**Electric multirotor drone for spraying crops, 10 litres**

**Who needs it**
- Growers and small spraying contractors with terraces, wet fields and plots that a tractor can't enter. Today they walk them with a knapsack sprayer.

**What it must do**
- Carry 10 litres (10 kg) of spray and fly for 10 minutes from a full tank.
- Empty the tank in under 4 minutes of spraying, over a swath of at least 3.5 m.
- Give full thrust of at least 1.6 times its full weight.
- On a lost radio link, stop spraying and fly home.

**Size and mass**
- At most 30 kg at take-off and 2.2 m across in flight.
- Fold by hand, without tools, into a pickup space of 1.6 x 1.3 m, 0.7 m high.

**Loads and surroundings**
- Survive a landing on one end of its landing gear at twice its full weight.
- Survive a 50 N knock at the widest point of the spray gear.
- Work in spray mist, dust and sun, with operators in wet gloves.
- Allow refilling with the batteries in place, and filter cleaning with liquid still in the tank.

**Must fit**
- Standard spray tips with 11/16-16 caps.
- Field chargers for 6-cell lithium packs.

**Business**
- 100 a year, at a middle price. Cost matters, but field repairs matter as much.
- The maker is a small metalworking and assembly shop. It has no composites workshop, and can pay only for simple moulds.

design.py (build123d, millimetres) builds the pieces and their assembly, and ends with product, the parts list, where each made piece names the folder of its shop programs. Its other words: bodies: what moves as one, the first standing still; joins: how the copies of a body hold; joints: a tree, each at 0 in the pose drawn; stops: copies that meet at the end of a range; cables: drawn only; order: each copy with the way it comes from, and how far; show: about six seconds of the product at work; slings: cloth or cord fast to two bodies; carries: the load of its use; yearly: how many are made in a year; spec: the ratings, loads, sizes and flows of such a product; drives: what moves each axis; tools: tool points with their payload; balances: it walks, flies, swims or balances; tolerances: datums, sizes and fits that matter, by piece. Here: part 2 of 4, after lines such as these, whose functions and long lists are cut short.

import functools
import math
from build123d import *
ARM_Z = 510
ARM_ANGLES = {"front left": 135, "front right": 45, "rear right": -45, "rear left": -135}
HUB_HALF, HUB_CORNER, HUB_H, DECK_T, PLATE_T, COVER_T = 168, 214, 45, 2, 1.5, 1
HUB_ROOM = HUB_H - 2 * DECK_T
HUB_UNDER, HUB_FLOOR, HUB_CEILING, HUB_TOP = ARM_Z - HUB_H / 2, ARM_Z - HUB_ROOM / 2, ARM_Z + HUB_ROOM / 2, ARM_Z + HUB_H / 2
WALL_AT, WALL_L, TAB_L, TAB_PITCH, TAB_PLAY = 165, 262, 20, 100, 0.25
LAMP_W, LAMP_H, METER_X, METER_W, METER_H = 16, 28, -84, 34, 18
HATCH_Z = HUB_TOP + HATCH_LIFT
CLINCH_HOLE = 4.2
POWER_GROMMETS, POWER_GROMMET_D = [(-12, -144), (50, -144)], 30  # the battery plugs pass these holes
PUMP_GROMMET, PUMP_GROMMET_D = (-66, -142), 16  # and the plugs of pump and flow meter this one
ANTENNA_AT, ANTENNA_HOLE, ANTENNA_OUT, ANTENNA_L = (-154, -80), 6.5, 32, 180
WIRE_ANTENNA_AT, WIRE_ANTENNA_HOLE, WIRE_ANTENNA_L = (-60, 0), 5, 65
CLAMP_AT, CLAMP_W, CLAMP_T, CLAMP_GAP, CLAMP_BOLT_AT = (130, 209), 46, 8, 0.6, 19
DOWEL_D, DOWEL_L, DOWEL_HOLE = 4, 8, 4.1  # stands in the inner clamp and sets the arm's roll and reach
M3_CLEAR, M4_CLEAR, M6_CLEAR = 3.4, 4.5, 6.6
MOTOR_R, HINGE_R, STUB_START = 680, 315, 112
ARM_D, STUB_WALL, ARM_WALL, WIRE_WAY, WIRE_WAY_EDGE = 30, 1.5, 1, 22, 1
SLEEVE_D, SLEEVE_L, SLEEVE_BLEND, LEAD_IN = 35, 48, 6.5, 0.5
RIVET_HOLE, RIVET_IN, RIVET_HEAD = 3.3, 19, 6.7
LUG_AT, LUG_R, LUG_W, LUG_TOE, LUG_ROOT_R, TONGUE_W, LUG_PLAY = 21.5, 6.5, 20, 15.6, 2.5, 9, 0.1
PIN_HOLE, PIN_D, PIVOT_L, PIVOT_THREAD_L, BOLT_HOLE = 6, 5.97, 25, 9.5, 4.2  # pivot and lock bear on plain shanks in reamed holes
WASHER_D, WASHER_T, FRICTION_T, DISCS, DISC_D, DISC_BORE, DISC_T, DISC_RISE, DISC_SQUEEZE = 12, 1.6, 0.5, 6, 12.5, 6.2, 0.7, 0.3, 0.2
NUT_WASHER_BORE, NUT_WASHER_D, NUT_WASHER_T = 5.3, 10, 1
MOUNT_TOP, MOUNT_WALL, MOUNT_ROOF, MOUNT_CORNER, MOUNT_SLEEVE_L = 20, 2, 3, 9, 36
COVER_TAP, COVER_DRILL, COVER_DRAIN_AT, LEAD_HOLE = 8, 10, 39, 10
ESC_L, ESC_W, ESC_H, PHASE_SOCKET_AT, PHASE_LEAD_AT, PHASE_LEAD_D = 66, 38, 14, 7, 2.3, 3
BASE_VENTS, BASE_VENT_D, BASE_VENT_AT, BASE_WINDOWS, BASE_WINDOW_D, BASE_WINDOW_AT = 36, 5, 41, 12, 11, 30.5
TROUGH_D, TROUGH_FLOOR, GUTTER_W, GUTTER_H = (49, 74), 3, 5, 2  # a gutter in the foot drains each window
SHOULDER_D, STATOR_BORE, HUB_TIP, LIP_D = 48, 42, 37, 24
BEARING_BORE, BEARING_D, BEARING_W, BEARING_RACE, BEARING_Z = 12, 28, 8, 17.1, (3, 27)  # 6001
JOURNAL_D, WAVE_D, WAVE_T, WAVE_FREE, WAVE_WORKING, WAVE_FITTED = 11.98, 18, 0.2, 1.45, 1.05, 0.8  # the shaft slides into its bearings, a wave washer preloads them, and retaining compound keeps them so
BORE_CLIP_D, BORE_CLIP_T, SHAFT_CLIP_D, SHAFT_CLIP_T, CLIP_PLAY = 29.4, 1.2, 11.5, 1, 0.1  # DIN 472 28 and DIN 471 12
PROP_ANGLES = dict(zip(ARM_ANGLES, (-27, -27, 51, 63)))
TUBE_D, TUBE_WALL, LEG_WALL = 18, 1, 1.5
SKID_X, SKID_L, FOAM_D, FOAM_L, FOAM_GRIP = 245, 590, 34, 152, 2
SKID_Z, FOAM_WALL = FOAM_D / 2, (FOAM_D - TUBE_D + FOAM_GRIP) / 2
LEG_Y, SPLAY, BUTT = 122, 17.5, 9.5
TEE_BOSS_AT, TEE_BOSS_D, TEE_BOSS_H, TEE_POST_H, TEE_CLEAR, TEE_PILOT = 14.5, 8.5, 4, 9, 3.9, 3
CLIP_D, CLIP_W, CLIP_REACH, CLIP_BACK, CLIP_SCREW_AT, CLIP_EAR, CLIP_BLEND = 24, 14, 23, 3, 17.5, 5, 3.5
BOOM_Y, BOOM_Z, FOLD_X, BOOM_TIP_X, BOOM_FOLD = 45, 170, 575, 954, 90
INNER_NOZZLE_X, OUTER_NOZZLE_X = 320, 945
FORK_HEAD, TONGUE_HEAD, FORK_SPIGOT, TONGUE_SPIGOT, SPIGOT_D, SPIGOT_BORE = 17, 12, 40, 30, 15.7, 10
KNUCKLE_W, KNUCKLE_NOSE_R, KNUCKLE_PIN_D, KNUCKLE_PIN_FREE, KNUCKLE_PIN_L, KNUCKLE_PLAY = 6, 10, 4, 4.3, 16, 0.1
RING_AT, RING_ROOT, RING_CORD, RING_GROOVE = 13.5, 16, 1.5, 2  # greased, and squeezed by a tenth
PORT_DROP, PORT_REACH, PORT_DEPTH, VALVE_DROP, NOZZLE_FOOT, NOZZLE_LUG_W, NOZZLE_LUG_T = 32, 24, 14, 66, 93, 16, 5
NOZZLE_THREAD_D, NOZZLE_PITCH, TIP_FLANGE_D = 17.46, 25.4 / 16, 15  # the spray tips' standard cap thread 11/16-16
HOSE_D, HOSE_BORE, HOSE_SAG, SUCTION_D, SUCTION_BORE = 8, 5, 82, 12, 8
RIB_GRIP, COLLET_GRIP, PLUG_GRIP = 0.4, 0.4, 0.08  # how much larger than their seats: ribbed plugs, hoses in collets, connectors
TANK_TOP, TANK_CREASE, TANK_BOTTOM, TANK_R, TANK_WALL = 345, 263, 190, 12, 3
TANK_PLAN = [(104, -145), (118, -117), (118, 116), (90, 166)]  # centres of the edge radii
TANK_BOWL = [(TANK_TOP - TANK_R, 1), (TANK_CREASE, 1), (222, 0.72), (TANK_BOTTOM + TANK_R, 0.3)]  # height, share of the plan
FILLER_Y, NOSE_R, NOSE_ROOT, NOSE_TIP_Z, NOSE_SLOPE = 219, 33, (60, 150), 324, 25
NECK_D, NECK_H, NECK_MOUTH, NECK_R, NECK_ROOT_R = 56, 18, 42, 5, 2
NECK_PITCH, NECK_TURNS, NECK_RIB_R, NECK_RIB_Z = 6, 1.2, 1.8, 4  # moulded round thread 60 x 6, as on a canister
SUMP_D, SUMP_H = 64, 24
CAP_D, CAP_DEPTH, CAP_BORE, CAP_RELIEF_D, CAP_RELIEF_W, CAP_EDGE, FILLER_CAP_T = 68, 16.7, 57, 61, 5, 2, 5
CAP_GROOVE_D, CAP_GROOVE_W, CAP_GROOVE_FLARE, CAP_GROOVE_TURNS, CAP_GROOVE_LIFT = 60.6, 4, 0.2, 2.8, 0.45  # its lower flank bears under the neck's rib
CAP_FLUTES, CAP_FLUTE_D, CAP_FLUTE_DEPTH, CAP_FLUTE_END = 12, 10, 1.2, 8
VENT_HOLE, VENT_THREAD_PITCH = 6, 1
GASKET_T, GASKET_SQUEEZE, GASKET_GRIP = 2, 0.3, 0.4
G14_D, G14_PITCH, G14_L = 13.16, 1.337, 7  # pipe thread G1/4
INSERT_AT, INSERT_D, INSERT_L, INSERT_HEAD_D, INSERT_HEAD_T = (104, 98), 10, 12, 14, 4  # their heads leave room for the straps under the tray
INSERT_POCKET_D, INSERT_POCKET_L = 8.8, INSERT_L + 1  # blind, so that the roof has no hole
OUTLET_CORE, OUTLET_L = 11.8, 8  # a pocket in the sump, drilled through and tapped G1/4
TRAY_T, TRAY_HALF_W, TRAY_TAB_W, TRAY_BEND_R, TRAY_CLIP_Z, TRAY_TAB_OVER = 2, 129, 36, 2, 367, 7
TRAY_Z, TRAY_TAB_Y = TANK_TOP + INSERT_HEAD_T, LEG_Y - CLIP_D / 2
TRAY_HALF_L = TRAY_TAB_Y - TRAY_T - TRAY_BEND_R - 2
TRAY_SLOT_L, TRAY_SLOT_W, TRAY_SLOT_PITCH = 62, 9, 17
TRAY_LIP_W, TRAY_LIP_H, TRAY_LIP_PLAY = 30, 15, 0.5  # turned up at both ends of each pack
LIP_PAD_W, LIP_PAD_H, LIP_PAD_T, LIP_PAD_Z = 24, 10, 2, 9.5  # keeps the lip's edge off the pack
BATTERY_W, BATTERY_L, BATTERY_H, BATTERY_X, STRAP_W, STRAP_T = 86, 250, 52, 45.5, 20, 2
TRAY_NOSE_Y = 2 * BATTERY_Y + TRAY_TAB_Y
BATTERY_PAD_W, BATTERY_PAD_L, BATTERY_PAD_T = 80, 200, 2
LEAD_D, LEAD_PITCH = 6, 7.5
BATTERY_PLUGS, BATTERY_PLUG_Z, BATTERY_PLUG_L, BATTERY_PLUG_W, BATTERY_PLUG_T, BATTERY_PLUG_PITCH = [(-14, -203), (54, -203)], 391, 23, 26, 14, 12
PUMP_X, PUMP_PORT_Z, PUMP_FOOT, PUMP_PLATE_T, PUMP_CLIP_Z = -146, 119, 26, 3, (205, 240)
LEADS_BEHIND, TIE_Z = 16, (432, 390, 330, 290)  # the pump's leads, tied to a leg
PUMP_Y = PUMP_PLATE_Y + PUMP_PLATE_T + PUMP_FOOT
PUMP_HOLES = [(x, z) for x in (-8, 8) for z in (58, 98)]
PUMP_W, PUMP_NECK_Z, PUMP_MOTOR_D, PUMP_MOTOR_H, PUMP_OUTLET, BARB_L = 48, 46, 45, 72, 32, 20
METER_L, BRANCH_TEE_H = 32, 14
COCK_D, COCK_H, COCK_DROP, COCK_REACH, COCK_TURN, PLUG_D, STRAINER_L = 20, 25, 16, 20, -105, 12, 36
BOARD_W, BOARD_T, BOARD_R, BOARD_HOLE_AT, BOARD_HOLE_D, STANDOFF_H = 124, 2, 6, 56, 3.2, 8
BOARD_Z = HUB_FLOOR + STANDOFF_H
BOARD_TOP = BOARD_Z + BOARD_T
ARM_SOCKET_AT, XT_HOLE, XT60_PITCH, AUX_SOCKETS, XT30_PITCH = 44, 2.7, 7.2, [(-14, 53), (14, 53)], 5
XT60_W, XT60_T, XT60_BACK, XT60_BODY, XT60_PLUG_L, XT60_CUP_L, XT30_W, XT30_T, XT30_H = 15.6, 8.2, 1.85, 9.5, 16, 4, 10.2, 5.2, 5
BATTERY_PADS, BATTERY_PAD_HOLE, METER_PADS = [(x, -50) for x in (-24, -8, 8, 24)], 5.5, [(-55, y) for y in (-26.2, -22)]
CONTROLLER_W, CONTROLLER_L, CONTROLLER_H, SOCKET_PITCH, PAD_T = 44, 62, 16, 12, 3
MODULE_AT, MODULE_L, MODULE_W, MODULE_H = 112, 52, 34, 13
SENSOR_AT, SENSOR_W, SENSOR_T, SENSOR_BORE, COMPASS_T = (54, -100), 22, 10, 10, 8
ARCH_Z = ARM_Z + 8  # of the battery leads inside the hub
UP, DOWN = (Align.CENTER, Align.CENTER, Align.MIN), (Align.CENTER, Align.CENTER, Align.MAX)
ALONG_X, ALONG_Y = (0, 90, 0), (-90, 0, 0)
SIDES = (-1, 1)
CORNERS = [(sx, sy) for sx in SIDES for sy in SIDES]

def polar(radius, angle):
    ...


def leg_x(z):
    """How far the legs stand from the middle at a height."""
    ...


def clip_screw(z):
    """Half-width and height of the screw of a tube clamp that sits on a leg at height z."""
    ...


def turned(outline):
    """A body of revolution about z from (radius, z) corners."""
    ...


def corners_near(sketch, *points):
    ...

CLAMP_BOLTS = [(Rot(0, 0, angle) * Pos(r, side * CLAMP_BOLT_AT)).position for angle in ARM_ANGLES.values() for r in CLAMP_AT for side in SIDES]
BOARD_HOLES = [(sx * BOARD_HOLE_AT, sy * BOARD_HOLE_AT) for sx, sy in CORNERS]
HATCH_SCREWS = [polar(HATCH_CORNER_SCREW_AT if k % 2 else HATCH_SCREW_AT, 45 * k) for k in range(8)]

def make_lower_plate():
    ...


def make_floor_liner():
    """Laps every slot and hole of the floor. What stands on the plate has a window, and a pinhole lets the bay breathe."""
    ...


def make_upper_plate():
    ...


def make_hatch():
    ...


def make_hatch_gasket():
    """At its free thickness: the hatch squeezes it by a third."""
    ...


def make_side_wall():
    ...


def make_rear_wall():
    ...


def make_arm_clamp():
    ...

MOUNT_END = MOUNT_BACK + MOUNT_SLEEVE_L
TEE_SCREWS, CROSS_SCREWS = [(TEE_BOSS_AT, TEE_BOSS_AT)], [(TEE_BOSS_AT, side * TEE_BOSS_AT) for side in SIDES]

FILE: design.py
# ---------------------------------------------------------------- tank, tray and pump plate

INSERTS = [(sx * INSERT_AT[0], sy * INSERT_AT[1]) for sx, sy in CORNERS]
FILLER, SUMP = Pos(0, FILLER_Y, TANK_TOP), Location((0, 0, TANK_BOTTOM), (180, 0, 0))
FILLER_CAP_Z = TANK_TOP + NECK_H + GASKET_T - GASKET_SQUEEZE
CAP_GROOVE_Z = TANK_TOP + NECK_RIB_Z + CAP_GROOVE_LIFT - NECK_PITCH - FILLER_CAP_Z  # where the groove starts, below the cap's mouth


def tank_boss(d, height, wall):
    """A round boss on a face at z = 0, less a wall."""
    r, foot = d / 2 - wall, d / 2 + NECK_ROOT_R + 0.5
    with BuildPart() as boss:
        with BuildSketch(Plane.XZ) as outline:
            Polygon((0, -wall - 1), (foot, -wall - 1), (foot, -wall), (r, -wall), (r, height - wall), (0, height - wall), align=None)
            fillet(corners_near(outline, (r, height - wall)), NECK_R - wall)
            fillet(corners_near(outline, (r, -wall)), NECK_ROOT_R + wall)
        revolve(axis=Axis.Z)
    return boss.part


def neck_thread():
    with BuildPart() as rib:
        with BuildLine() as helix:
            Helix(NECK_PITCH, NECK_TURNS * NECK_PITCH, NECK_D / 2, (0, 0, NECK_RIB_Z))
        with BuildSketch(Plane.XZ), Locations((NECK_D / 2, NECK_RIB_Z)):
            Circle(NECK_RIB_R)
        sweep(path=helix.line, is_frenet=True)
    return rib.part


def tank_pocket(d, depth, wall):
    """The room of a pin of the mould under a face at z = 0, with a wall round it."""
    r = d / 2 + wall
    with BuildPart() as pocket:
        with BuildSketch(Plane.XZ) as outline:
            Polygon((0, 0), (r, 0), (r, -depth - wall), (0, -depth - wall), align=None)
            if wall:
                fillet(corners_near(outline, (r, -depth - wall)), wall)
        revolve(axis=Axis.Z)
    return pocket.part


@functools.cache
def tank_skin(wall):
    """The closed tank, less a wall: bowl, nose, filler neck and sump, with the pockets for the outlet and the inserts."""
    with BuildPart() as bowl:
        ConvexPolyhedron([(side * x * share, y * share, z) for z, share in TANK_BOWL for x, y in TANK_PLAN for side in SIDES], align=Align.NONE)
        offset(amount=TANK_R - wall)
    with BuildPart() as nose:
        with BuildSketch(Plane.XY.offset(TANK_TOP - TANK_R)):
            with BuildLine():
                root, reach = Vector(NOSE_ROOT), Vector(NOSE_ROOT) - Vector(0, FILLER_Y)
                x, y = polar(NOSE_R, math.degrees(math.atan2(reach.Y, reach.X) + math.acos(NOSE_R / reach.length)))
                Polyline((-x, FILLER_Y + y), (-root.X, root.Y), root, (x, FILLER_Y + y))
                ThreePointArc((x, FILLER_Y + y), (0, FILLER_Y + NOSE_R), (-x, FILLER_Y + y))
            make_face()
        extrude(amount=TANK_TOP - TANK_CREASE, dir=(0, 0, -1))
        split(bisect_by=Plane((0, FILLER_Y + NOSE_R, NOSE_TIP_Z), z_dir=(0, *polar(1, 90 + NOSE_SLOPE))))
        offset(amount=TANK_R - wall)
    with BuildPart() as skin:
        add(bowl.part)
        add(nose.part)
        add(FILLER * tank_boss(NECK_D, NECK_H, wall))
        if not wall:
            add(FILLER * neck_thread())
        add(SUMP * tank_boss(SUMP_D, SUMP_H, wall))
        add(SUMP * Pos(0, 0, SUMP_H) * tank_pocket(OUTLET_CORE, OUTLET_L, wall), mode=Mode.SUBTRACT)
        with Locations(*[(x, y, TANK_TOP) for x, y in INSERTS]):
            add(tank_pocket(INSERT_POCKET_D, INSERT_POCKET_L, wall), mode=Mode.SUBTRACT)
    return skin.part


def make_tank():
    with BuildPart() as tank:
        add(tank_skin(0))
        add(tank_skin(TANK_WALL), mode=Mode.SUBTRACT)
        with Locations(FILLER * Pos(0, 0, NECK_H)):
            Hole(NECK_MOUTH / 2, 2 * TANK_WALL)  # leaves a narrow lip, so that a hand can squeeze the gasket
        with Locations(SUMP * Pos(0, 0, SUMP_H)):
            Hole(G14_D / 2, OUTLET_L + 2 * TANK_WALL)
    return tank.part


def cap_groove(turns):
    """A length of the groove of the cap's thread."""
    root, mouth, half = CAP_GROOVE_D / 2, CAP_BORE / 2 - 0.2, CAP_GROOVE_W / 2
    with BuildPart() as groove:
        with BuildLine() as helix:
            Helix(NECK_PITCH, turns * NECK_PITCH, root)
        with BuildSketch(Plane.XZ):
            Polygon((root, -half), (root, half), (mouth, half + CAP_GROOVE_FLARE), (mouth, -half - CAP_GROOVE_FLARE), align=None)
        sweep(path=helix.line, is_frenet=True)
    return groove.part


def make_filler_cap():
    """The gasket's seat lies at z = 0, the mouth below it."""
    r, relief, vent, turn = CAP_BORE / 2, CAP_RELIEF_D / 2, VENT_HOLE / 2, CAP_GROOVE_TURNS / 4
    with BuildPart() as cap:
        with BuildSketch(Plane.XZ):
            Polygon(
                (vent, 0), (r, 0), (r, -GASKET_T), (relief, -GASKET_T), (relief, -GASKET_T - CAP_RELIEF_W), (r, -GASKET_T - CAP_RELIEF_W), (r, CAP_EDGE - CAP_DEPTH), (r + CAP_EDGE, -CAP_DEPTH),
                (CAP_D / 2 - LEAD_IN, -CAP_DEPTH), (CAP_D / 2, LEAD_IN - CAP_DEPTH), (CAP_D / 2, FILLER_CAP_T - CAP_EDGE), (CAP_D / 2 - CAP_EDGE, FILLER_CAP_T), (vent, FILLER_CAP_T), align=None,
            )
        revolve(axis=Axis.Z)
        for k in range(4):
            add(Location((0, 0, CAP_GROOVE_Z + k * turn * NECK_PITCH), (0, 0, 360 * k * turn)) * cap_groove(turn), mode=Mode.SUBTRACT)
        with Locations((0, 0, -CAP_FLUTE_END)), PolarLocations((CAP_D + CAP_FLUTE_D) / 2 - CAP_FLUTE_DEPTH, CAP_FLUTES):
            Cylinder(CAP_FLUTE_D / 2, CAP_FLUTE_END + FILLER_CAP_T, align=UP, mode=Mode.SUBTRACT)  # grip for a wet glove
    return cap.part


def make_cap_gasket():
    with BuildPart() as gasket:
        Cylinder((CAP_BORE + GASKET_GRIP) / 2, GASKET_T, align=UP)  # stays in the cap, behind its thread
        Hole(NECK_MOUTH / 2)
    return gasket.part


TRAY_SCREW_X, TRAY_SCREW_Z = clip_screw(TRAY_CLIP_Z)
TRAY_TAB_H = TRAY_SCREW_Z - TRAY_Z + TRAY_TAB_OVER


def tray_floor():
    with BuildSketch() as floor:
        Rectangle(2 * TRAY_HALF_W, 2 * TRAY_HALF_L)
        with Locations(*[(sx * BATTERY_X, sy * (TRAY_HALF_L + STRAP_W / 2) / 2) for sx, sy in CORNERS]), GridLocations(0, TRAY_SLOT_PITCH, 1, 5):
            SlotOverall(TRAY_SLOT_L, TRAY_SLOT_W, mode=Mode.SUBTRACT)
        with GridLocations(2 * BATTERY_X - STRAP_T, 0, 3, 1):
            RectangleRounded(6, STRAP_W + 2, 1, mode=Mode.SUBTRACT)  # for the straps
        with Locations(*INSERTS):
            Circle(M6_CLEAR / 2, mode=Mode.SUBTRACT)
    return floor.sketch


def tray_flange(middle, width, reach, height):
    """A strip that runs out of the floor toward +y and is bent up, with its outer face at y = reach."""
    with BuildPart() as flange:
        with BuildSketch(Plane.YZ.offset(middle - width / 2)) as section:
            Polygon((TRAY_HALF_L, 0), (reach, 0), (reach, height), (reach - TRAY_T, height), (reach - TRAY_T, TRAY_T), (TRAY_HALF_L, TRAY_T), align=None)
            fillet(corners_near(section, (reach, 0)), TRAY_BEND_R + TRAY_T)
            fillet(corners_near(section, (reach - TRAY_T, TRAY_T)), TRAY_BEND_R)
        extrude(amount=width)
        fillet(flange.edges().filter_by(Axis.Y).group_by(Axis.Z)[-1], TRAY_TAB_OVER)
    return flange.part


def make_battery_tray():
    with BuildPart() as tray:
        add(tray_flange(TRAY_HALF_W - TRAY_TAB_W / 2, TRAY_TAB_W, TRAY_TAB_Y, TRAY_TAB_H))
        with Locations((TRAY_SCREW_X, TRAY_TAB_Y, TRAY_SCREW_Z - TRAY_Z)):
            Cylinder(M4_CLEAR / 2, 4 * TRAY_T, rotation=ALONG_Y, mode=Mode.SUBTRACT)
        mirror(about=Plane.XZ)
        add(tray_flange(BATTERY_X, TRAY_LIP_W, TRAY_NOSE_Y, TRAY_LIP_H))
        add(tray_flange(-BATTERY_X, TRAY_LIP_W, TRAY_TAB_Y, TRAY_LIP_H), rotation=(0, 0, 180))
        mirror(about=Plane.YZ)
        extrude(tray_floor(), TRAY_T)
    return tray.part


def make_battery_pad():
    with BuildPart() as pad:
        with BuildSketch():
            RectangleRounded(BATTERY_PAD_W, BATTERY_PAD_L, 8)
            with GridLocations(0, BATTERY_PAD_L / 2, 1, 2):
                RectangleRounded(BATTERY_PAD_W - 30, BATTERY_PAD_L / 2 - 30, 8, mode=Mode.SUBTRACT)
        extrude(amount=BATTERY_PAD_T)
    return pad.part


def make_lip_pad():
    with BuildPart() as pad:
        with BuildSketch():
            SlotOverall(LIP_PAD_W, LIP_PAD_H)
        extrude(amount=LIP_PAD_T)
    return pad.part


PUMP_CLIP_SCREWS = [(-x - PUMP_X, z - PUMP_PORT_Z) for x, z in map(clip_screw, PUMP_CLIP_Z)]


def make_pump_plate():
    (left, low), (right, high), edge = PUMP_HOLES[0], PUMP_HOLES[-1], 8
    with BuildPart() as plate:
        with BuildSketch() as outline:
            (x0, z0), (x1, z1) = PUMP_CLIP_SCREWS
            Polygon((left - edge, low - edge), (right + edge, low - edge), (right + edge, high + edge), (x1 + edge, z1 + edge), (x1 - edge, z1 + edge), (x0 - edge - 1, z0), align=None)
            fillet(outline.vertices(), 5)
            with Locations(*PUMP_HOLES, *PUMP_CLIP_SCREWS):
                Circle(M4_CLEAR / 2, mode=Mode.SUBTRACT)
        extrude(amount=PUMP_PLATE_T)
    return plate.part


# ---------------------------------------------------------------- power board

ARM_SOCKETS = [polar(ARM_SOCKET_AT, angle) for angle in ARM_ANGLES.values()]
ARM_PINS = [[(x + dx, y + dy) for dx, dy in (polar(side * XT60_PITCH / 2, angle + 90) for side in SIDES)] for (x, y), angle in zip(ARM_SOCKETS, ARM_ANGLES.values())]  # minus, plus
AUX_PINS = [[(x + side * XT30_PITCH / 2, y) for side in SIDES] for x, y in AUX_SOCKETS]


def make_power_board():
    with BuildPart() as board:
        with BuildSketch():
            RectangleRounded(BOARD_W, BOARD_W, BOARD_R)
            for places, d in ((BOARD_HOLES, BOARD_HOLE_D), (BATTERY_PADS, BATTERY_PAD_HOLE), (sum(ARM_PINS + AUX_PINS, []), XT_HOLE)):
                with Locations(*places):
                    Circle(d / 2, mode=Mode.SUBTRACT)
        extrude(amount=BOARD_T)
    return board.part


def make_damping_pad():
    with BuildPart() as pad:
        with BuildSketch():
            RectangleRounded(CONTROLLER_W - 4, CONTROLLER_L - 4, 4)
        extrude(amount=PAD_T)
    return pad.part


# ---------------------------------------------------------------- bought: fasteners and bearings

NUTS, STANDOFF_FLATS = {4: (7, 3.2, 5), 5: (8, 4.7, 6.2)}, 5.5  # across flats, hexagon's height, whole height


def screw(d, length, button):
    """ISO 7380 button head or ISO 4762 cap head."""
    head_d, head_h, key = {(3, True): (5.7, 1.65, 2), (4, True): (7.6, 2.2, 2.5), (6, True): (10.5, 3.3, 4), (3, False): (5.5, 3, 2.5), (4, False): (7, 4, 3)}[d, button]
    with BuildPart() as piece:
        with BuildSketch(Plane.XZ):
            with BuildLine():
                rim, crown = (head_d / 2, head_h * (0.15 if button else 0.9)), (key * 0.65 if button else head_d * 0.45, head_h)
                Polyline(crown, (0, head_h), (0, -length), (0.38 * d, -length), (d / 2, 0.12 * d - length), (d / 2, 0), (head_d / 2, 0), rim)
                RadiusArc(rim, crown, -0.6 * head_d)
            make_face()
        revolve(axis=Axis.Z)
        with BuildSketch(Plane.XY.offset(head_h)):
            RegularPolygon(key / 2, 6, major_radius=False)
        extrude(amount=-0.55 * head_h, mode=Mode.SUBTRACT)
    return piece.part


def lock_nut(d):
    flats, hexagon, height = NUTS[d]
    with BuildPart() as nut:
        with BuildSketch():
            RegularPolygon(flats / 2, 6, major_radius=False)
        extrude(amount=hexagon)
        Cylinder(0.47 * flats, height, align=UP)
        fillet(nut.edges().group_by(Axis.Z)[-1], 0.08 * flats)
        Hole(d / 2)
    return nut.part


def make_clamp_bolt():
    return screw(4, 55, False)


def make_short_screw():
    return screw(3, 5, True)


def make_hatch_screw():
    return screw(3, 6, True)


def make_cover_screw():
    return screw(3, 8, False)


def make_pinch_screw():
    return screw(3, 12, False)


def make_joint_screw():
    with BuildPart() as piece:
        add(turned([(0, -13), (0.35, -13), (1.75, -10.2), (1.75, 0), (3.3, 0), (3.3, 1.7), (2.25, 2.9), (0, 2.9)]))
        with Locations((0, 0, 2.9)), PolarLocations(0, 2, angular_range=180):
            Box(3.6, 0.7, 3, mode=Mode.SUBTRACT)  # cross recess
    return piece.part


def make_socket_screw():
    return screw(4, 8, True)


def make_motor_screw():
    return screw(4, 10, False)


def make_clamp_screw():
    return screw(4, 16, True)


def make_propeller_screw():
    return screw(4, 20, True)


def make_leg_bolt():
    return screw(4, 30, True)


def make_pivot_bolt():
    """A shoulder screw."""
    r, end = PIN_D / 2, -PIVOT_L - PIVOT_THREAD_L
    with BuildPart() as bolt:
        add(turned([(0, end), (2, end), (2.5, end + 0.5), (2.5, -PIVOT_L), (r - 0.3, -PIVOT_L), (r, 0.3 - PIVOT_L), (r, 0), (5, 0), (5, 4), (4.5, 4.5), (0, 4.5)]))
        with BuildSketch(Plane.XY.offset(4.5)):
            RegularPolygon(3 / 2, 6, major_radius=False)
        extrude(amount=-2.5, mode=Mode.SUBTRACT)
    return bolt.part


def make_tank_screw():
    return screw(6, 12, True)


def make_frame_nut():
    return lock_nut(4)


def make_pivot_nut():
    return lock_nut(5)


def ring(bore, d, height):
    return turned([(bore / 2, 0), (d / 2, 0), (d / 2, height), (bore / 2, height)])


def make_pivot_washer():
    return ring(6.4, WASHER_D, WASHER_T)


def make_pivot_nut_washer():
    return ring(NUT_WASHER_BORE, NUT_WASHER_D, NUT_WASHER_T)


def make_friction_washer():
    """As bonded and lapped, with its glue line."""
    return ring(PIN_HOLE + 0.1, WASHER_D, FRICTION_T)


def make_disc_spring():
    """At its free height."""
    return turned([(DISC_BORE / 2, DISC_RISE), (DISC_D / 2, 0), (DISC_D / 2, DISC_T), (DISC_BORE / 2, DISC_RISE + DISC_T)])


def make_wave_washer():
    """Three waves, at their working height. Its room is drawn at its least: the bearings' end play and the minus tolerances of bearings and circlip open it to this height."""
    rims = [Edge.make_spline([Vector(*polar(d / 2, 30 * k), (WAVE_WORKING - WAVE_T) * math.sin(math.radians(45 * k)) ** 2) for k in range(12)], periodic=True) for d in (BEARING_BORE + 0.2, WAVE_D)]
    with BuildPart() as washer:
        add(Solid.extrude(Face.make_surface_from_curves(*rims), (0, 0, WAVE_T)))
    return washer.part


def make_arm_dowel():
    with BuildPart() as dowel:
        Cylinder(DOWEL_D / 2, DOWEL_L, align=UP)
        chamfer(dowel.edges().filter_by(GeomType.CIRCLE), 0.4)
    return dowel.part


def make_clinch_nut():
    return turned([(1.5, -0.9), (CLINCH_HOLE / 2, -0.9), (CLINCH_HOLE / 2, 0), (3.15, 0), (3.15, 1.5), (1.5, 1.5)])


def make_standoff():
    with BuildPart() as standoff:
        Cylinder(0.59 * STANDOFF_FLATS, STANDOFF_H, align=UP)
        chamfer(standoff.edges().filter_by(GeomType.CIRCLE), 0.08 * STANDOFF_FLATS)
        with BuildSketch():
            RegularPolygon(STANDOFF_FLATS / 2, 6, major_radius=False, rotation=30)
        extrude(amount=STANDOFF_H, mode=Mode.INTERSECT)
        Hole(3 / 2)
    return standoff.part


def blind_rivet(outside, inside):
    """As set, through the walls between two diameters."""
    grip = (outside - inside) / 2
    return turned([(0, 0.5), (1, 0.5), (1, 1.3), (2.3, 1.05), (RIVET_HEAD / 2, 0.45), (RIVET_HEAD / 2, 0), (1.6, 0), (1.6, -grip - 0.05), (2.3, -grip - 0.7), (1.7, -7.2), (0, -7.6)])


def make_stub_rivet():
    return blind_rivet(SLEEVE_D, ARM_D - 2 * STUB_WALL)


def make_arm_rivet():
    return blind_rivet(SLEEVE_D, ARM_D - 2 * ARM_WALL)


def make_boom_rivet():
    return blind_rivet(TUBE_D, SPIGOT_BORE)


def make_tank_insert():
    """Its shank, under z = 0, cuts its own thread in the tank."""
    r, head = INSERT_D / 2, INSERT_HEAD_D / 2
    return turned([(0, -INSERT_L), (r, -INSERT_L), (r, 0), (head, 0), (head, INSERT_HEAD_T), (3, INSERT_HEAD_T), (3, 2 - INSERT_L), (0, 2 - INSERT_L)])


def make_knuckle_pin():
    """At its free size: the holes coil it tighter."""
    r, end = KNUCKLE_PIN_FREE / 2, KNUCKLE_PIN_D / 2 - 0.1
    return turned([(r - 0.75, 0), (end, 0), (r, 1), (r, KNUCKLE_PIN_L - 1), (end, KNUCKLE_PIN_L), (r - 0.75, KNUCKLE_PIN_L)])


def make_sleeve_ring():
    with BuildPart() as seal:
        Torus((RING_ROOT + RING_CORD) / 2, RING_CORD / 2)
    return seal.part


def make_bearing_inner_ring():
    return ring(BEARING_BORE, BEARING_RACE, BEARING_W)


def make_bearing_outer_ring():
    inner, r, edge, seal = BEARING_RACE / 2 + 0.1, BEARING_D / 2, 0.3, LIP_D / 2
    return turned([(inner, edge), (seal, edge), (seal, 0), (r - edge, 0), (r, edge), (r, BEARING_W - edge), (r - edge, BEARING_W), (seal, BEARING_W), (seal, BEARING_W - edge), (inner, BEARING_W - edge)])


def circlip(outer, inner, shift, lug_at, gap, thickness):
    """A ring that thins toward its gap, with two plier lugs."""
    with BuildPart() as clip:
        with BuildSketch():
            with Locations((0, max(shift, 0))):
                Circle(outer / 2)
            with Locations((0, min(shift, 0))):
                Circle(inner / 2, mode=Mode.SUBTRACT)
            with PolarLocations(lug_at, 2, -90 - gap, 4 * gap):
                Circle(1.6)
                Circle(0.85, mode=Mode.SUBTRACT)
            Polygon((0, 0), polar(outer, -90 - gap / 2), polar(outer, -90 + gap / 2), align=None, mode=Mode.SUBTRACT)
        extrude(amount=thickness)
    return clip.part


def make_bore_circlip():
    return circlip(BORE_CLIP_D, 24.8, -0.6, 12.2, 20, BORE_CLIP_T)


def make_shaft_circlip():
    return circlip(14.4, SHAFT_CLIP_D, 0.35, 7.4, 27, SHAFT_CLIP_T)


def split_grommet(hole, bore, leads=1):
    """It is slit to the rim, and closed round leads whose plugs have passed the bare hole."""
    r, flange = hole / 2, hole / 2 + 2.5
    with BuildPart() as grommet:
        add(turned([(0, 2), (flange - 1, 2), (flange, 0), (r, 0), (r, -DECK_T), (flange, -DECK_T), (flange - 1, -DECK_T - 2), (0, -DECK_T - 2)]))
        with GridLocations(LEAD_PITCH, 0, leads, 1):
            Hole(bore / 2)
        with Locations((-bore / 4, 0, 0)):
            Box(hole, 0.2, hole, align=(Align.MIN, Align.CENTER, Align.CENTER), mode=Mode.SUBTRACT)
    return grommet.part


def make_power_grommet():
    return split_grommet(POWER_GROMMET_D, LEAD_D, 2)


def make_pump_grommet():
    return split_grommet(PUMP_GROMMET_D, 6.5)


def make_lead_bush():
    """Seals the mount's roof round each of the three phase leads."""
    r, lip, top = LEAD_HOLE / 2, BASE_WINDOW_D / 2 - 0.1, MOUNT_ROOF + TROUGH_FLOOR + 1
    with BuildPart() as bush:
        add(turned([(0, -1.5), (7, -1.5), (7, 0), (r, 0), (r, MOUNT_ROOF), (lip, MOUNT_ROOF), (lip, MOUNT_ROOF + 0.5), (r - 0.5, top), (0, top)]))
        with PolarLocations(PHASE_LEAD_AT, 3):
            Hole(PHASE_LEAD_D / 2)
    return bush.part


def make_cable_tie():
    """Round a leg and the leads behind it."""
    bundle = 3.2
    lean = math.degrees(math.asin((TUBE_D / 2 - bundle) / LEADS_BEHIND))
    with BuildPart() as tie:
        for grown, mode in ((1, Mode.ADD), (0, Mode.SUBTRACT)):
            with BuildSketch():
                (x, y), (u, v) = (polar(r + grown, lean) for r in (TUBE_D / 2, bundle))
                Circle(TUBE_D / 2 + grown)
                Polygon((x, y), (u, LEADS_BEHIND + v), (-u, LEADS_BEHIND + v), (-x, y), align=None)
                with Locations((0, LEADS_BEHIND)):
                    Circle(bundle + grown)
            extrude(amount=1.8, both=True, mode=mode)
        with Locations((TUBE_D / 2 + 0.5, 0, 0)):
            Box(4, 5, 6, align=(Align.MIN, Align.CENTER, Align.CENTER))
    return tie.part


def make_lead_tie():
    """Round a pack's two leads; it stands on the grommet, and takes the pull of the plug."""
    with BuildPart() as tie:
        with BuildSketch():
            SlotCenterToCenter(LEAD_PITCH, LEAD_D + 2)
            SlotCenterToCenter(LEAD_PITCH, LEAD_D, mode=Mode.SUBTRACT)
        extrude(amount=3.6)
        with Locations(((LEAD_PITCH + LEAD_D + 1) / 2, 0, 0)):
            Box(4, 5, 6, align=(Align.MIN, Align.CENTER, Align.MIN))
    return tie.part


def ribbed_end(d, wall, open_through):
    """Pushed into a tube's end, which lies at z = 0."""
    r, stem = d / 2 - wall, d / 2 - wall - 0.8
    ribs = [point for z in (-2, -5, -8) for point in ((stem, z), (r + RIB_GRIP / 2, z), (r + RIB_GRIP / 2, z - 0.6), (stem, z - 1.4))]
    middle = [(stem - 1, 0.7), (stem - 0.2, 1.5)] if open_through else [(stem - 1, 0), (0, 0), (0, 1.5)]
    return turned([(d / 2 - 1.5, 1.5), (d / 2, 0.6), (d / 2, 0), (stem, 0), *ribs, (stem, -11), (stem - 1, -11), *middle])


def make_tube_plug():
    return ribbed_end(TUBE_D, TUBE_WALL, False)


def make_stub_bush():
    return ribbed_end(ARM_D, STUB_WALL, True)


# ---------------------------------------------------------------- bought: electrics

def case(length, width, height, corner=3, edge=1):
    with BuildPart() as box:
        with BuildSketch():
            RectangleRounded(length, width, corner)
        extrude(amount=height)
        chamfer(box.edges().group_by(Axis.Z)[-1], edge)
    return box.part


def make_speed_controller():
    with BuildPart() as controller:
        add(case(ESC_L, ESC_W, ESC_H))
        with Locations((0, 0, ESC_H)), GridLocations(0, 5, 1, 6):
            Box(ESC_L - 16, 2, 3, mode=Mode.SUBTRACT)  # cooling grooves
        with Locations((0, 0, ESC_H)), PolarLocations(PHASE_SOCKET_AT, 3):
            Cylinder(3, 4)
            Cylinder(2, 4, align=UP, mode=Mode.SUBTRACT)  # sockets for the motor's bullet plugs
    return controller.part


def make_flight_controller():
    with BuildPart() as controller:
        add(case(CONTROLLER_W, CONTROLLER_L, CONTROLLER_H, 4, 2))
        with Locations((0, 0, CONTROLLER_H / 2)), GridLocations(CONTROLLER_W, SOCKET_PITCH, 2, 3):
            Box(3, 11, 6, mode=Mode.SUBTRACT)  # signal sockets
        with Locations((0, 0, CONTROLLER_H / 2)), GridLocations(SOCKET_PITCH, CONTROLLER_L, 3, 2):
            Box(11, 3, 6, mode=Mode.SUBTRACT)
    return controller.part


def make_power_module():
    return case(MODULE_W, MODULE_L, MODULE_H)


def make_current_sensor():
    """Clips round the plus lead."""
    with BuildPart() as sensor:
        add(case(SENSOR_W, SENSOR_T, ARCH_Z - HUB_FLOOR + SENSOR_BORE, 1, 0.5))
        with Locations((0, 0, ARCH_Z - HUB_FLOOR)):
            Cylinder(SENSOR_BORE / 2, SENSOR_W, rotation=ALONG_Y, mode=Mode.SUBTRACT)
    return sensor.part


def make_compass():
    return case(24, 18, COMPASS_T, 2)


def make_radio_receiver():
    return case(MODULE_W, MODULE_L, MODULE_H, 2, 0.5)


def make_pump_driver():
    with BuildPart() as driver:
        add(case(MODULE_W, MODULE_L, MODULE_H + 5))
        with Locations((0, 0, MODULE_H + 5)), GridLocations(5, 0, 6, 1):
            Box(2.5, MODULE_L, 8, mode=Mode.SUBTRACT)  # fins
    return driver.part


def make_satellite_antenna():
    with BuildPart() as dome:
        Cylinder(26, 11, align=UP)
        fillet(dome.edges().group_by(Axis.Z)[-1], 9)
    return dome.part


def make_whip_antenna():
    """An elbow under the bulkhead carries the whip out past the hub's edge."""
    with BuildPart() as antenna:
        add(turned([(0, 9), (ANTENNA_HOLE / 2, 9), (ANTENNA_HOLE / 2, 0), (5, 0), (5, -13), (0, -13)]))
        with Locations((0, 0, -7.5)):
            Cylinder(4.5, ANTENNA_OUT, rotation=ALONG_X, align=DOWN)
        with Locations((-ANTENNA_OUT, 0, 0)):
            add(turned([(0, -1), (5.5, -1), (6.5, -2), (6.5, -60), (5.5, -100), (3, -140), (2.5, 2 - ANTENNA_L), (0, -ANTENNA_L)]))
    return antenna.part

def make_wire_antenna():
    """The receiver's second antenna hangs from a rubber bush in the floor, whose underside is z = 0."""
    r = WIRE_ANTENNA_HOLE / 2
    return turned([(0, -WIRE_ANTENNA_L), (1, -WIRE_ANTENNA_L), (1, -4), (r + 1, -1), (r + 1, 0), (r, 0), (r, DECK_T), (r + 0.5, DECK_T), (1, DECK_T + 1.5), (0, DECK_T + 1.5)])


def make_antenna_nut():
    with BuildPart() as nut:
        with BuildSketch():
            RegularPolygon(4, 6, major_radius=False)
            Circle(ANTENNA_HOLE / 2, mode=Mode.SUBTRACT)
        extrude(amount=2)
    return nut.part


def window_unit(width, height):
    """A unit behind the rear wall whose face stands in a window."""
    with BuildPart() as unit:
        add(case(width - 0.4, height - 0.4, PLATE_T + 1.5, 2, 0.8))
        Box(width + 8, height + 8, 9, align=DOWN)
    return unit.part


def make_status_lamp():
    return window_unit(LAMP_W, LAMP_H)


def make_voltmeter():
    return window_unit(METER_W, METER_H)


def keyed_connector(width, depth, height, pitch, socket):
    """The keyed shell of an XT connector, chamfered at its minus pole, toward -x: a socket has a nose that goes into the plug's skirt."""
    nose = depth * 0.8
    with BuildPart() as shell:
        with BuildSketch() as key:
            Rectangle(width, depth)
            chamfer(key.vertices().group_by(Axis.X)[0], depth / 3)
        extrude(amount=height)
        with BuildSketch(Plane.XY.offset(height if socket else 0)):
            add(key.sketch)
            offset(amount=socket * PLUG_GRIP / 2 - 1, kind=Kind.INTERSECTION)
        extrude(amount=nose, mode=Mode.ADD if socket else Mode.SUBTRACT)
        with Locations((0, 0, height + nose * socket)), GridLocations(pitch, 0, 2, 1):
            Hole(pitch / 4, 2)
    return shell.part


def make_arm_socket():
    """Lies on the board, toward -y of itself, with its two legs bent down into it."""
    with BuildPart() as socket:
        add(keyed_connector(XT60_W, XT60_T, XT60_BODY, XT60_PITCH, True))
        with Locations((0, 0, XT60_BACK)), GridLocations(XT60_PITCH, 0, 2, 1):
            Cylinder(XT_HOLE / 2 - 0.1, XT60_T / 2 + BOARD_T + 1, rotation=ALONG_Y, align=DOWN)
    return socket.part


def make_arm_plug():
    with BuildPart() as plug:
        add(keyed_connector(XT60_W, XT60_T, XT60_PLUG_L, XT60_PITCH, False))
        with Locations((0, 0, XT60_PLUG_L)), GridLocations(XT60_PITCH, 0, 2, 1):
            Cylinder(2.4, XT60_CUP_L, align=UP)  # solder cups, sleeved
            Cylinder(2, XT60_CUP_L, align=UP, mode=Mode.SUBTRACT)
    return plug.part


def make_aux_socket():
    return keyed_connector(XT30_W, XT30_T, XT30_H, XT30_PITCH, True)


def make_aux_plug():
    return keyed_connector(XT30_W, XT30_T, 2 * XT30_H, XT30_PITCH, False)


def make_battery_socket():
    return keyed_connector(BATTERY_PLUG_W, BATTERY_PLUG_T, BATTERY_PLUG_L, BATTERY_PLUG_PITCH, True)


def make_battery_plug():
    return keyed_connector(BATTERY_PLUG_W, BATTERY_PLUG_T, BATTERY_PLUG_L, BATTERY_PLUG_PITCH, False)


def make_battery():
    with BuildPart() as pack:
        with BuildSketch(Plane.YZ) as side:
            Rectangle(BATTERY_L, BATTERY_H, align=(Align.CENTER, Align.MIN))
            chamfer(side.vertices().group_by(Axis.Y)[-1], 22)
        extrude(amount=BATTERY_W / 2, both=True)
        fillet(pack.edges(), 4)
    return pack.part


def make_battery_strap():
    under = TRAY_T + BATTERY_PAD_T
    with BuildPart() as strap:
        with BuildSketch(Plane.XZ) as loop:
            with Locations((0, (BATTERY_H - under) / 2)):
                Rectangle(BATTERY_W + 2 * STRAP_T, BATTERY_H + under + 2 * STRAP_T)
                fillet(loop.vertices().group_by(Axis.Y)[-1], 4 + STRAP_T)
            with BuildSketch(mode=Mode.SUBTRACT) as inside:
                with Locations((0, (BATTERY_H - under) / 2)):
                    Rectangle(BATTERY_W, BATTERY_H + under)
                fillet(inside.vertices().group_by(Axis.Y)[-1], 4)
        extrude(amount=STRAP_W / 2, both=True)
        with BuildSketch(Plane.YZ.offset(BATTERY_W / 2 + STRAP_T / 2)), Locations((0, BATTERY_H / 2)):
            RectangleRounded(STRAP_W + 5, 12, 2)  # buckle
            Rectangle(STRAP_W - 1, 6, mode=Mode.SUBTRACT)
        extrude(amount=2 * STRAP_T)
    return strap.part


# ---------------------------------------------------------------- bought: spray circuit

def barb(length):
    """A tail for the suction hose, from z = 0 up."""
    r = SUCTION_BORE / 2
    return turned([(0, 0), (r, 0), (r, length - 5), (r + 0.5, length - 5), (r - 0.5, length), (0, length)])


def make_pump_housing():
    with BuildPart() as housing:
        with BuildSketch(Plane.XY.offset(-12)):
            RectangleRounded(PUMP_W, PUMP_W, 12)
        extrude(amount=PUMP_NECK_Z + 12)
        with Locations((0, 0, -12)):
            Cylinder(20, 16, align=DOWN)  # valve cover
        fillet(housing.edges().group_by(Axis.Z)[0], 4)
        with Locations(Location((0, -PUMP_W / 2, 0), (90, 0, 0))):
            add(barb(BARB_L + 2))
        Cylinder(10, PUMP_OUTLET, rotation=ALONG_Y, align=UP)
        Cylinder(3, 4 * PUMP_W, rotation=ALONG_Y, mode=Mode.SUBTRACT)
        with Locations((0, PUMP_OUTLET, 0)):
            Cylinder(G14_D / 2, G14_L + 2, rotation=ALONG_Y, align=DOWN, mode=Mode.SUBTRACT)
        with Locations((0, 0, PUMP_NECK_Z)):
            Hole(18, 26)  # crank room
    return housing.part


def make_pump_motor():
    with BuildPart() as motor:
        with Locations((0, 0, PUMP_NECK_Z)):
            Cylinder(PUMP_MOTOR_D / 2, PUMP_MOTOR_H, align=UP)
        fillet(motor.edges().group_by(Axis.Z)[-1], 4)
        with Locations((0, 0, PUMP_NECK_Z + PUMP_MOTOR_H)):
            add(make_aux_socket())
        with Locations(*[(0, -PUMP_FOOT, z) for z in {z for _, z in PUMP_HOLES}]):
            Box(28, 14, 12, align=(Align.CENTER, Align.MIN, Align.CENTER))  # feet
        with Locations((0, 0, PUMP_NECK_Z + 6)):
            Cylinder(15.5, PUMP_MOTOR_H - 14, align=UP, mode=Mode.SUBTRACT)
        with Locations((0, 0, PUMP_NECK_Z)):
            Cylinder(2.55, PUMP_MOTOR_H - 2, align=UP, mode=Mode.SUBTRACT)  # bearings
        with Locations(*[(x, -PUMP_FOOT, z) for x, z in PUMP_HOLES]):
            Cylinder(4 / 2, 8, rotation=ALONG_Y, align=UP, mode=Mode.SUBTRACT)
    return motor.part


def make_pump_rotor():
    with BuildPart() as rotor:
        with Locations((0, 0, PUMP_NECK_Z - 18)):
            Cylinder(2.5, PUMP_MOTOR_H + 15, align=UP)
        with Locations((0, 0, PUMP_NECK_Z + 6.2)):
            Cylinder(15, PUMP_MOTOR_H - 14.4, align=UP)
        with Locations((2, 0, PUMP_NECK_Z - 14)):
            Cylinder(11, 8)  # eccentric with its ball bearing
    return rotor.part


def pipe_stud(hexagon):
    """A G1/4 thread that points to -z under a hexagon."""
    with BuildPart() as stud:
        with BuildSketch():
            RegularPolygon(8.5, 6, major_radius=False)
        extrude(amount=hexagon)
        Cylinder(G14_D / 2, G14_L, align=DOWN)
    return stud.part


def make_flow_meter():
    with BuildPart() as meter:
        add(pipe_stud(5))
        Cylinder(8.4, METER_L, align=UP)
        with Locations((0, 0, METER_L / 2)):
            Cylinder(11, 24, rotation=ALONG_Y)  # turbine and Hall sensor
        Hole(3)
        with Locations((0, 0, METER_L)):
            Hole(G14_D / 2, G14_L + 1)
    return meter.part


def push_in_port(reach):
    """The room for an 8 mm hose whose mouth lies at x = reach."""
    with BuildPart() as port:
        Cylinder(HOSE_BORE / 2, reach, rotation=ALONG_X, align=UP)
        with Locations((reach, 0, 0)):
            Cylinder((HOSE_D - COLLET_GRIP) / 2, PORT_DEPTH, rotation=ALONG_X, align=DOWN)
    return port.part


def port_barrel(reach):
    with BuildPart() as barrel:
        with BuildSketch():
            Polygon((0, 0), (reach, 0), (reach, 6.5), (reach - 2, 6.5), (reach - 2, 5.5), (reach - 3, 5.5), (reach - 3, 7.5), (0, 7.5), align=None)
        revolve(axis=Axis.X)
    return barrel.part


def make_branch_tee():
    with BuildPart() as tee:
        add(pipe_stud(5))
        Cylinder(7, BRANCH_TEE_H, align=UP)
        with Locations((0, 0, BRANCH_TEE_H)), PolarLocations(0, 2):
            add(port_barrel(PORT_REACH))
        with Locations((0, 0, BRANCH_TEE_H)):
            Cylinder(2.4, 2 * BRANCH_TEE_H, align=DOWN, mode=Mode.SUBTRACT)
            with PolarLocations(0, 2):
                add(push_in_port(PORT_REACH), mode=Mode.SUBTRACT)
    return tee.part


def make_cock_body():
    """Screwed into the sump, with z down: the feed port points to +x, the drain spout to -x."""
    with BuildPart() as body:
        add(pipe_stud(5))
        Cylinder(7, COCK_H, align=UP)
        with Locations((0, 0, COCK_H)):
            Cylinder(COCK_D / 2, COCK_H - 6, align=DOWN)
        with Locations(Location((0, 0, COCK_DROP), ALONG_X)):
            Cylinder(8.5, COCK_REACH, align=UP)
            add(barb(COCK_REACH + 5), rotation=(180, 0, 0))
            Hole(3)
            with Locations((0, 0, COCK_REACH)):
                Hole(G14_D / 2, G14_L + 1)
        with Locations((0, 0, COCK_H)):
            Hole(3.5)
            Hole(PLUG_D / 2 + 0.02, COCK_H - COCK_DROP + PLUG_D / 2)
    return body.part


def make_cock_plug():
    """Its L-shaped way leads from the sump to the port that the handle's longer wing points at."""
    with BuildPart() as plug:
        with Locations((0, 0, COCK_DROP - PLUG_D / 2 + 0.02)):
            Cylinder(PLUG_D / 2, COCK_H - COCK_DROP + PLUG_D / 2 + 2, align=UP)
        with BuildSketch(Plane.XY.offset(COCK_H + 1.5)), Locations((3, 0)):
            SlotOverall(36, 7)
        extrude(amount=6)
        with Locations((0, 0, COCK_DROP + 3.2)):
            Hole(3.5, PLUG_D)
        with Locations((0, 0, COCK_DROP)):
            Cylinder(3, PLUG_D, rotation=ALONG_X, align=UP, mode=Mode.SUBTRACT)
    return plug.part


def make_strainer():
    """The mesh comes out with the bowl, which points to -x; the inside is not drawn."""
    with BuildPart() as strainer:
        add(pipe_stud(5))
        Cylinder(8, STRAINER_L, align=UP)
        with Locations((0, 0, STRAINER_L)):
            add(barb(BARB_L))
        with Locations(Location((0, 0, STRAINER_L / 2 + 2), ALONG_X)):
            add(turned([(0, 9), (9, 9), (11, 7), (11, -10), (12, -10), (12, -16), (10, -16), (10, -25), (7, -28), (0, -28)]))
        Hole(3)
    return strainer.part


def make_tank_vent():
    return turned([(0, -FILLER_CAP_T - 2), (VENT_HOLE / 2, -FILLER_CAP_T - 2), (VENT_HOLE / 2, 0), (6, 0), (6, 2), (5, 3), (0, 3)])


def make_hose_clip():
    with BuildPart() as clip:
        Cylinder(SUCTION_D / 2 + 0.5, 6)
        with Locations((SUCTION_D / 2 + 1, 0, 0)):
            Box(3, 4, 6)  # the pinched ear
        Hole(SUCTION_D / 2 - 0.2)
    return clip.part


def nozzle_body(ports):
    """Hangs under the boom, whose axis is x: a lug for the tube clamp, hose ports, the boss of the drip-stop valve and a threaded foot."""
    with BuildPart() as body:
        with BuildSketch(Plane.XZ.offset(CLIP_D / 2)):
            with Locations((0, -CLIP_SCREW_AT - 8)):
                SlotCenterToCenter(16, NOZZLE_LUG_W, rotation=90)
            with Locations((0, -CLIP_SCREW_AT)):
                Circle(M4_CLEAR / 2, mode=Mode.SUBTRACT)
        extrude(amount=NOZZLE_LUG_T)
        with Locations((0, -CLIP_D / 2, -PORT_DROP)):
            Box(NOZZLE_LUG_W - 4, CLIP_D / 2, 12, align=(Align.CENTER, Align.MIN, Align.CENTER))
        add(turned([(0, 8 - PORT_DROP), (8, 8 - PORT_DROP), (10, 6 - PORT_DROP), (10, 14 - NOZZLE_FOOT), (NOZZLE_THREAD_D / 2, 14 - NOZZLE_FOOT), (NOZZLE_THREAD_D / 2, -NOZZLE_FOOT), (0, -NOZZLE_FOOT)]))
        with Locations(Location((0, 0, -VALVE_DROP), ALONG_X)):
            add(turned([(0, 0), (9, 0), (9, 15), (12, 15), (12, 31), (10, 33), (0, 33)]))
        with Locations((0, 0, -PORT_DROP)):
            with PolarLocations(0, ports):
                add(port_barrel(PORT_REACH))
                add(push_in_port(PORT_REACH), mode=Mode.SUBTRACT)
        with Locations((0, 0, 3 - PORT_DROP)):
            Cylinder(3, NOZZLE_FOOT, align=DOWN, mode=Mode.SUBTRACT)
    return body.part


def make_inner_nozzle_body():
    return nozzle_body(2)


def make_outer_nozzle_body():
    return nozzle_body(1)


def make_nozzle_gasket():
    return ring(6, TIP_FLANGE_D, GASKET_T)


def make_nozzle_cap():
    """z = 0 is the top of the tip."""
    with BuildPart() as cap:
        with BuildSketch(Plane.XY.offset(-6)):
            Circle(14)
            SlotOverall(42, 8, rotation=90)  # wings
        extrude(amount=19)
        fillet(cap.edges().group_by(Axis.Z)[0], 2)
        Cylinder(9, 10, align=DOWN)
        Cylinder(NOZZLE_THREAD_D / 2, 16, align=UP, mode=Mode.SUBTRACT)
        Hole(TIP_FLANGE_D / 2 + 0.15, 2)
        Hole(5.1)
    return cap.part


def make_nozzle_tip():
    with BuildPart() as tip:
        add(turned([(2, 0), (TIP_FLANGE_D / 2, 0), (TIP_FLANGE_D / 2, -2), (5, -2), (5, -12), (3, -14), (0.6, -14), (0.6, -11), (2, -9)]))
        with BuildSketch(Plane.YZ):
            Polygon((0, -11.5), (-1, -14.5), (1, -14.5), align=None)  # the slot that spreads the fan along the boom
        extrude(amount=6, both=True, mode=Mode.SUBTRACT)
    return tip.part


def hose(d, bore, start, leaving, through, end, arriving, straight):
    """A hose that runs straight for a length at both ends."""
    start, leaving, end, arriving = Vector(start), Vector(leaving), Vector(end), Vector(arriving)
    with BuildPart() as piece:
        with BuildLine():
            Line(start, start + leaving * straight)
            Spline(start + leaving * straight, *through, end - arriving * straight, tangents=(leaving, arriving))
            Line(end - arriving * straight, end)
        with BuildSketch(Plane(start, z_dir=leaving)):
            Circle(d / 2)
            Circle(bore / 2, mode=Mode.SUBTRACT)
        sweep()
    return piece.part


PORT_STOP, PORT_Z, TEE_Y = PORT_REACH - PORT_DEPTH, BOOM_Z - PORT_DROP, PUMP_Y + PUMP_OUTLET + METER_L + BRANCH_TEE_H
COCK = SUMP * Pos(0, 0, SUMP_H) * Rot(0, 0, -COCK_TURN)
STRAINER = COCK * Pos(COCK_REACH, 0, COCK_DROP) * Rot(*ALONG_X)
PUMP_INLET = (PUMP_X, PUMP_Y - PUMP_W / 2 - 2, PUMP_PORT_Z)


def make_boom_hose():
    half = (OUTER_NOZZLE_X - INNER_NOZZLE_X) / 2 - PORT_STOP
    return hose(HOSE_D, HOSE_BORE, (-half, 0, 0), (1, 0, 0), [(-half / 2, 0, -0.42 * HOSE_SAG), (0, 0, -HOSE_SAG), (half / 2, 0, -0.42 * HOSE_SAG)], (half, 0, 0), (1, 0, 0), 20)


def make_left_hose():
    """Its loop keeps a radius of more than three diameters."""
    through = [(-209, -27, 107), (-236, -42, 90), (-256, -23, 63), (-256, 31, 71)]
    return hose(HOSE_D, HOSE_BORE, (PUMP_X - PORT_STOP, TEE_Y, PUMP_PORT_Z), (-1, 0, 0), through, (PORT_STOP - INNER_NOZZLE_X, BOOM_Y, PORT_Z), (-1, 0, 0), PORT_DEPTH + 1)


def make_right_hose():
    return hose(HOSE_D, HOSE_BORE, (PUMP_X + PORT_STOP, TEE_Y, PUMP_PORT_Z), (1, 0, 0), [(60, 16, 123)], (INNER_NOZZLE_X - PORT_STOP, BOOM_Y, PORT_Z), (1, 0, 0), 20)


def make_suction_hose():
    start, through = (STRAINER * Pos(0, 0, STRAINER_L)).position, [(-49, -122, 128), (-56, -137, 123), (-120, -164, 120)]
    return hose(SUCTION_D, SUCTION_BORE, start, (*polar(1, COCK_TURN), 0), through, PUMP_INLET, (0, 1, 0), BARB_L + 1)


# ---------------------------------------------------------------- places

def placed(piece, places):
    return [place * piece for place in places]


def facing(at, way):
    """A place whose z points the given way."""
    return Plane(at, z_dir=way).location


def on_leg(sx, sy, z):
    """On a leg's axis at height z: x points outward, z up the leg."""
    cos, sin = polar(1, SPLAY)
    return Plane((sx * leg_x(z), sy * LEG_Y, z), x_dir=(sx * cos, 0, sin), z_dir=(-sx * sin, 0, cos)).location


def clamp_on_leg(sx, sy, z):
    """A tube clamp with its ears inward and its flat side toward the middle."""
    return on_leg(sx, sy, z) * Rot(0, 0, 180) * Rot(180 * (sx == sy), 0, 0)


def joint_place(at, run, branch):
    return Plane(at, x_dir=run, z_dir=Vector(run).cross(Vector(branch))).location


def way(place, x, y, z):
    """A direction of a place, in the product."""
    return list((place * Pos(x, y, z)).position - place.position)


def spot(place, x=0, y=0, z=0):
    return list((place * Pos(x, y, z)).position)


FLIP, TO_FRONT, TO_REAR = Rot(180, 0, 0), Rot(*ALONG_Y), Rot(90, 0, 0)  # z turned down, to +y, to -y
ARMS = [Rot(0, 0, angle) * Pos(0, 0, ARM_Z) for angle in ARM_ANGLES.values()]
FORKS = [arm * Pos(HINGE_R, 0, 0) for arm in ARMS]
TONGUES = [fork * Rot(0, 0, 180) for fork in FORKS]
MOUNTS = [arm * Pos(MOTOR_R, 0, 0) for arm in ARMS]
MOTORS = [mount * Pos(0, 0, MOUNT_TOP) for mount in MOUNTS]
ROTORS = [motor * Rot(0, 0, PROP_ANGLES[name] - ARM_ANGLES[name]) for name, motor in zip(ARM_ANGLES, MOTORS)]
SLEEVE_MOUTHS = [mouth for fork, tongue, mount in zip(FORKS, TONGUES, MOUNTS) for mouth in (fork * Pos(-SLEEVE_L, 0, 0), tongue * Pos(-SLEEVE_L, 0, 0), mount * Pos(-MOUNT_END, 0, 0))]
RIVETS = [[mouth * facing((RIVET_IN, side * SLEEVE_D / 2, 0), (0, side, 0)) for side in SIDES] for mouth in SLEEVE_MOUTHS]
WALLS = [Rot(0, 0, 90 * k) * Pos(0, PLATE_T / 2 - WALL_AT, ARM_Z) * TO_REAR for k in range(4)]
LEG_TOPS = [on_leg(sx, sy, HUB_UNDER) for sx, sy in CORNERS]
SKID_TEES = [joint_place((sx * SKID_X, sy * LEG_Y, SKID_Z), (0, 1, 0), way(top, 0, 0, 1)) for (sx, sy), top in zip(CORNERS, LEG_TOPS)]
RAIL_TEES = [joint_place((sx * leg_x(BOOM_Z), sy * LEG_Y, BOOM_Z), way(top, 0, 0, sx * sy), (0, -sy, 0)) for (sx, sy), top in zip(CORNERS, LEG_TOPS)]
TEES = SKID_TEES + RAIL_TEES
CROSSES = [Pos(side * leg_x(BOOM_Z), BOOM_Y, BOOM_Z) for side in SIDES]
TEE_HALVES, CROSS_HALVES = ([joint * Rot(0, turn, 0) for joint in joints for turn in (0, 180)] for joints in (TEES, CROSSES))
JOINT_SCREWS = [half * Pos(x, y, TEE_BOSS_H) for halves, screws in ((TEE_HALVES, TEE_SCREWS), (CROSS_HALVES, CROSS_SCREWS)) for half in halves for x, y in screws]
SKID_ENDS = [Pos(sx * SKID_X, sy * SKID_L / 2, SKID_Z) * Rot(0, 0, 90 * sy) for sx, sy in CORNERS]
FOLDS = [Pos(side * FOLD_X, BOOM_Y, BOOM_Z) * Rot(0, 0, 90 - 90 * side) for side in SIDES]
INNER_NOZZLES = [Pos(side * INNER_NOZZLE_X, BOOM_Y, BOOM_Z) for side in SIDES]
OUTER_NOZZLES = [Pos(side * OUTER_NOZZLE_X, BOOM_Y, BOOM_Z) * Rot(0, 0, 90 + 90 * side) for side in SIDES]
NOZZLES = INNER_NOZZLES + OUTER_NOZZLES
TIPS = [nozzle * Pos(0, 0, GASKET_SQUEEZE - GASKET_T - NOZZLE_FOOT) for nozzle in NOZZLES]
# each tube clamp, and the thickness of what its screw holds
TUBE_CLAMPS = [(clamp_on_leg(sx, sy, TRAY_CLIP_Z), TRAY_T) for sx, sy in CORNERS] + [(clamp_on_leg(-1, -1, z), PUMP_PLATE_T) for z in PUMP_CLIP_Z] + [(nozzle * Rot(*ALONG_X), NOZZLE_LUG_T) for nozzle in NOZZLES]
PUMP = Pos(PUMP_X, PUMP_Y, PUMP_PORT_Z)
BATTERIES = [Pos(side * BATTERY_X, 0, TRAY_Z + TRAY_T + BATTERY_PAD_T) for side in SIDES]
ARM_PLUGS = [arm * Pos(ARM_SOCKET_AT - XT60_BACK, 0, BOARD_TOP + XT60_T / 2 - ARM_Z) * Plane.YZ.location for arm in ARMS]  # they lie flat and face the arms
PIVOTS = [[fork * facing((0, 0, -LUG_AT), (0, side, 0)) for side in SIDES] for fork in FORKS]  # on the bolt's axis, toward its head and toward its nut
DISC_STACK = DISCS * DISC_T + DISC_RISE - DISC_SQUEEZE

if __name__ == "__main__":
    assembly = Compound(children=[
        Pos(0, 0, HUB_UNDER) * make_lower_plate(),  # Lower plate-1
        Pos(0, 0, HUB_CEILING) * make_upper_plate(),  # Upper plate-1
        Pos(0, 0, HUB_FLOOR) * make_floor_liner(),  # Floor liner-1
        Pos(0, 0, HUB_TOP) * make_hatch_gasket(),  # Hatch gasket-1
        Pos(0, 0, HATCH_Z) * make_hatch(),  # Hatch-1
        WALLS[0] * make_rear_wall(),  # Rear wall-1
        *placed(make_side_wall(), WALLS[1:]),  # Side wall
        *placed(make_arm_clamp(), [arm * Pos(r, 0, 0) * Rot(turn, 0, 0) * Plane.YZ.location for turn in (180, 0) for arm in ARMS for r in CLAMP_AT]),  # Arm clamp
        *placed(make_arm_dowel(), [arm * Pos(CLAMP_AT[0], 0, -HUB_ROOM / 2) for arm in ARMS]),  # Arm dowel
        *placed(make_clamp_bolt(), [Pos(bolt.X, bolt.Y, HUB_TOP) for bolt in CLAMP_BOLTS]),  # Clamp bolt
        *placed(make_frame_nut(), [Pos(bolt.X, bolt.Y, HUB_UNDER) * FLIP for bolt in CLAMP_BOLTS]),  # Clamp nut
        *placed(make_clinch_nut(), [Pos(x, y, HUB_CEILING) * FLIP for x, y in HATCH_SCREWS]),  # Clinch nut
        *placed(make_hatch_screw(), [Pos(x, y, HATCH_Z + COVER_T) for x, y in HATCH_SCREWS]),  # Hatch screw
        *placed(make_power_grommet(), [Pos(x, y, HUB_FLOOR) for x, y in POWER_GROMMETS]),  # Power grommet
        *placed(make_lead_tie(), [Pos(x, y, HUB_FLOOR + 2) for x, y in POWER_GROMMETS]),  # Lead tie
        Pos(*PUMP_GROMMET, HUB_FLOOR) * make_pump_grommet(),  # Pump grommet-1
        *placed(make_standoff(), [Pos(x, y, HUB_FLOOR) for x, y in BOARD_HOLES]),  # Standoff
        *placed(make_short_screw(), [Pos(x, y, HUB_UNDER) * FLIP for x, y in BOARD_HOLES]),  # Standoff screw
        *placed(make_short_screw(), [Pos(x, y, BOARD_TOP) for x, y in BOARD_HOLES]),  # Board screw
        Pos(0, 0, BOARD_Z) * make_power_board(),  # Power board-1
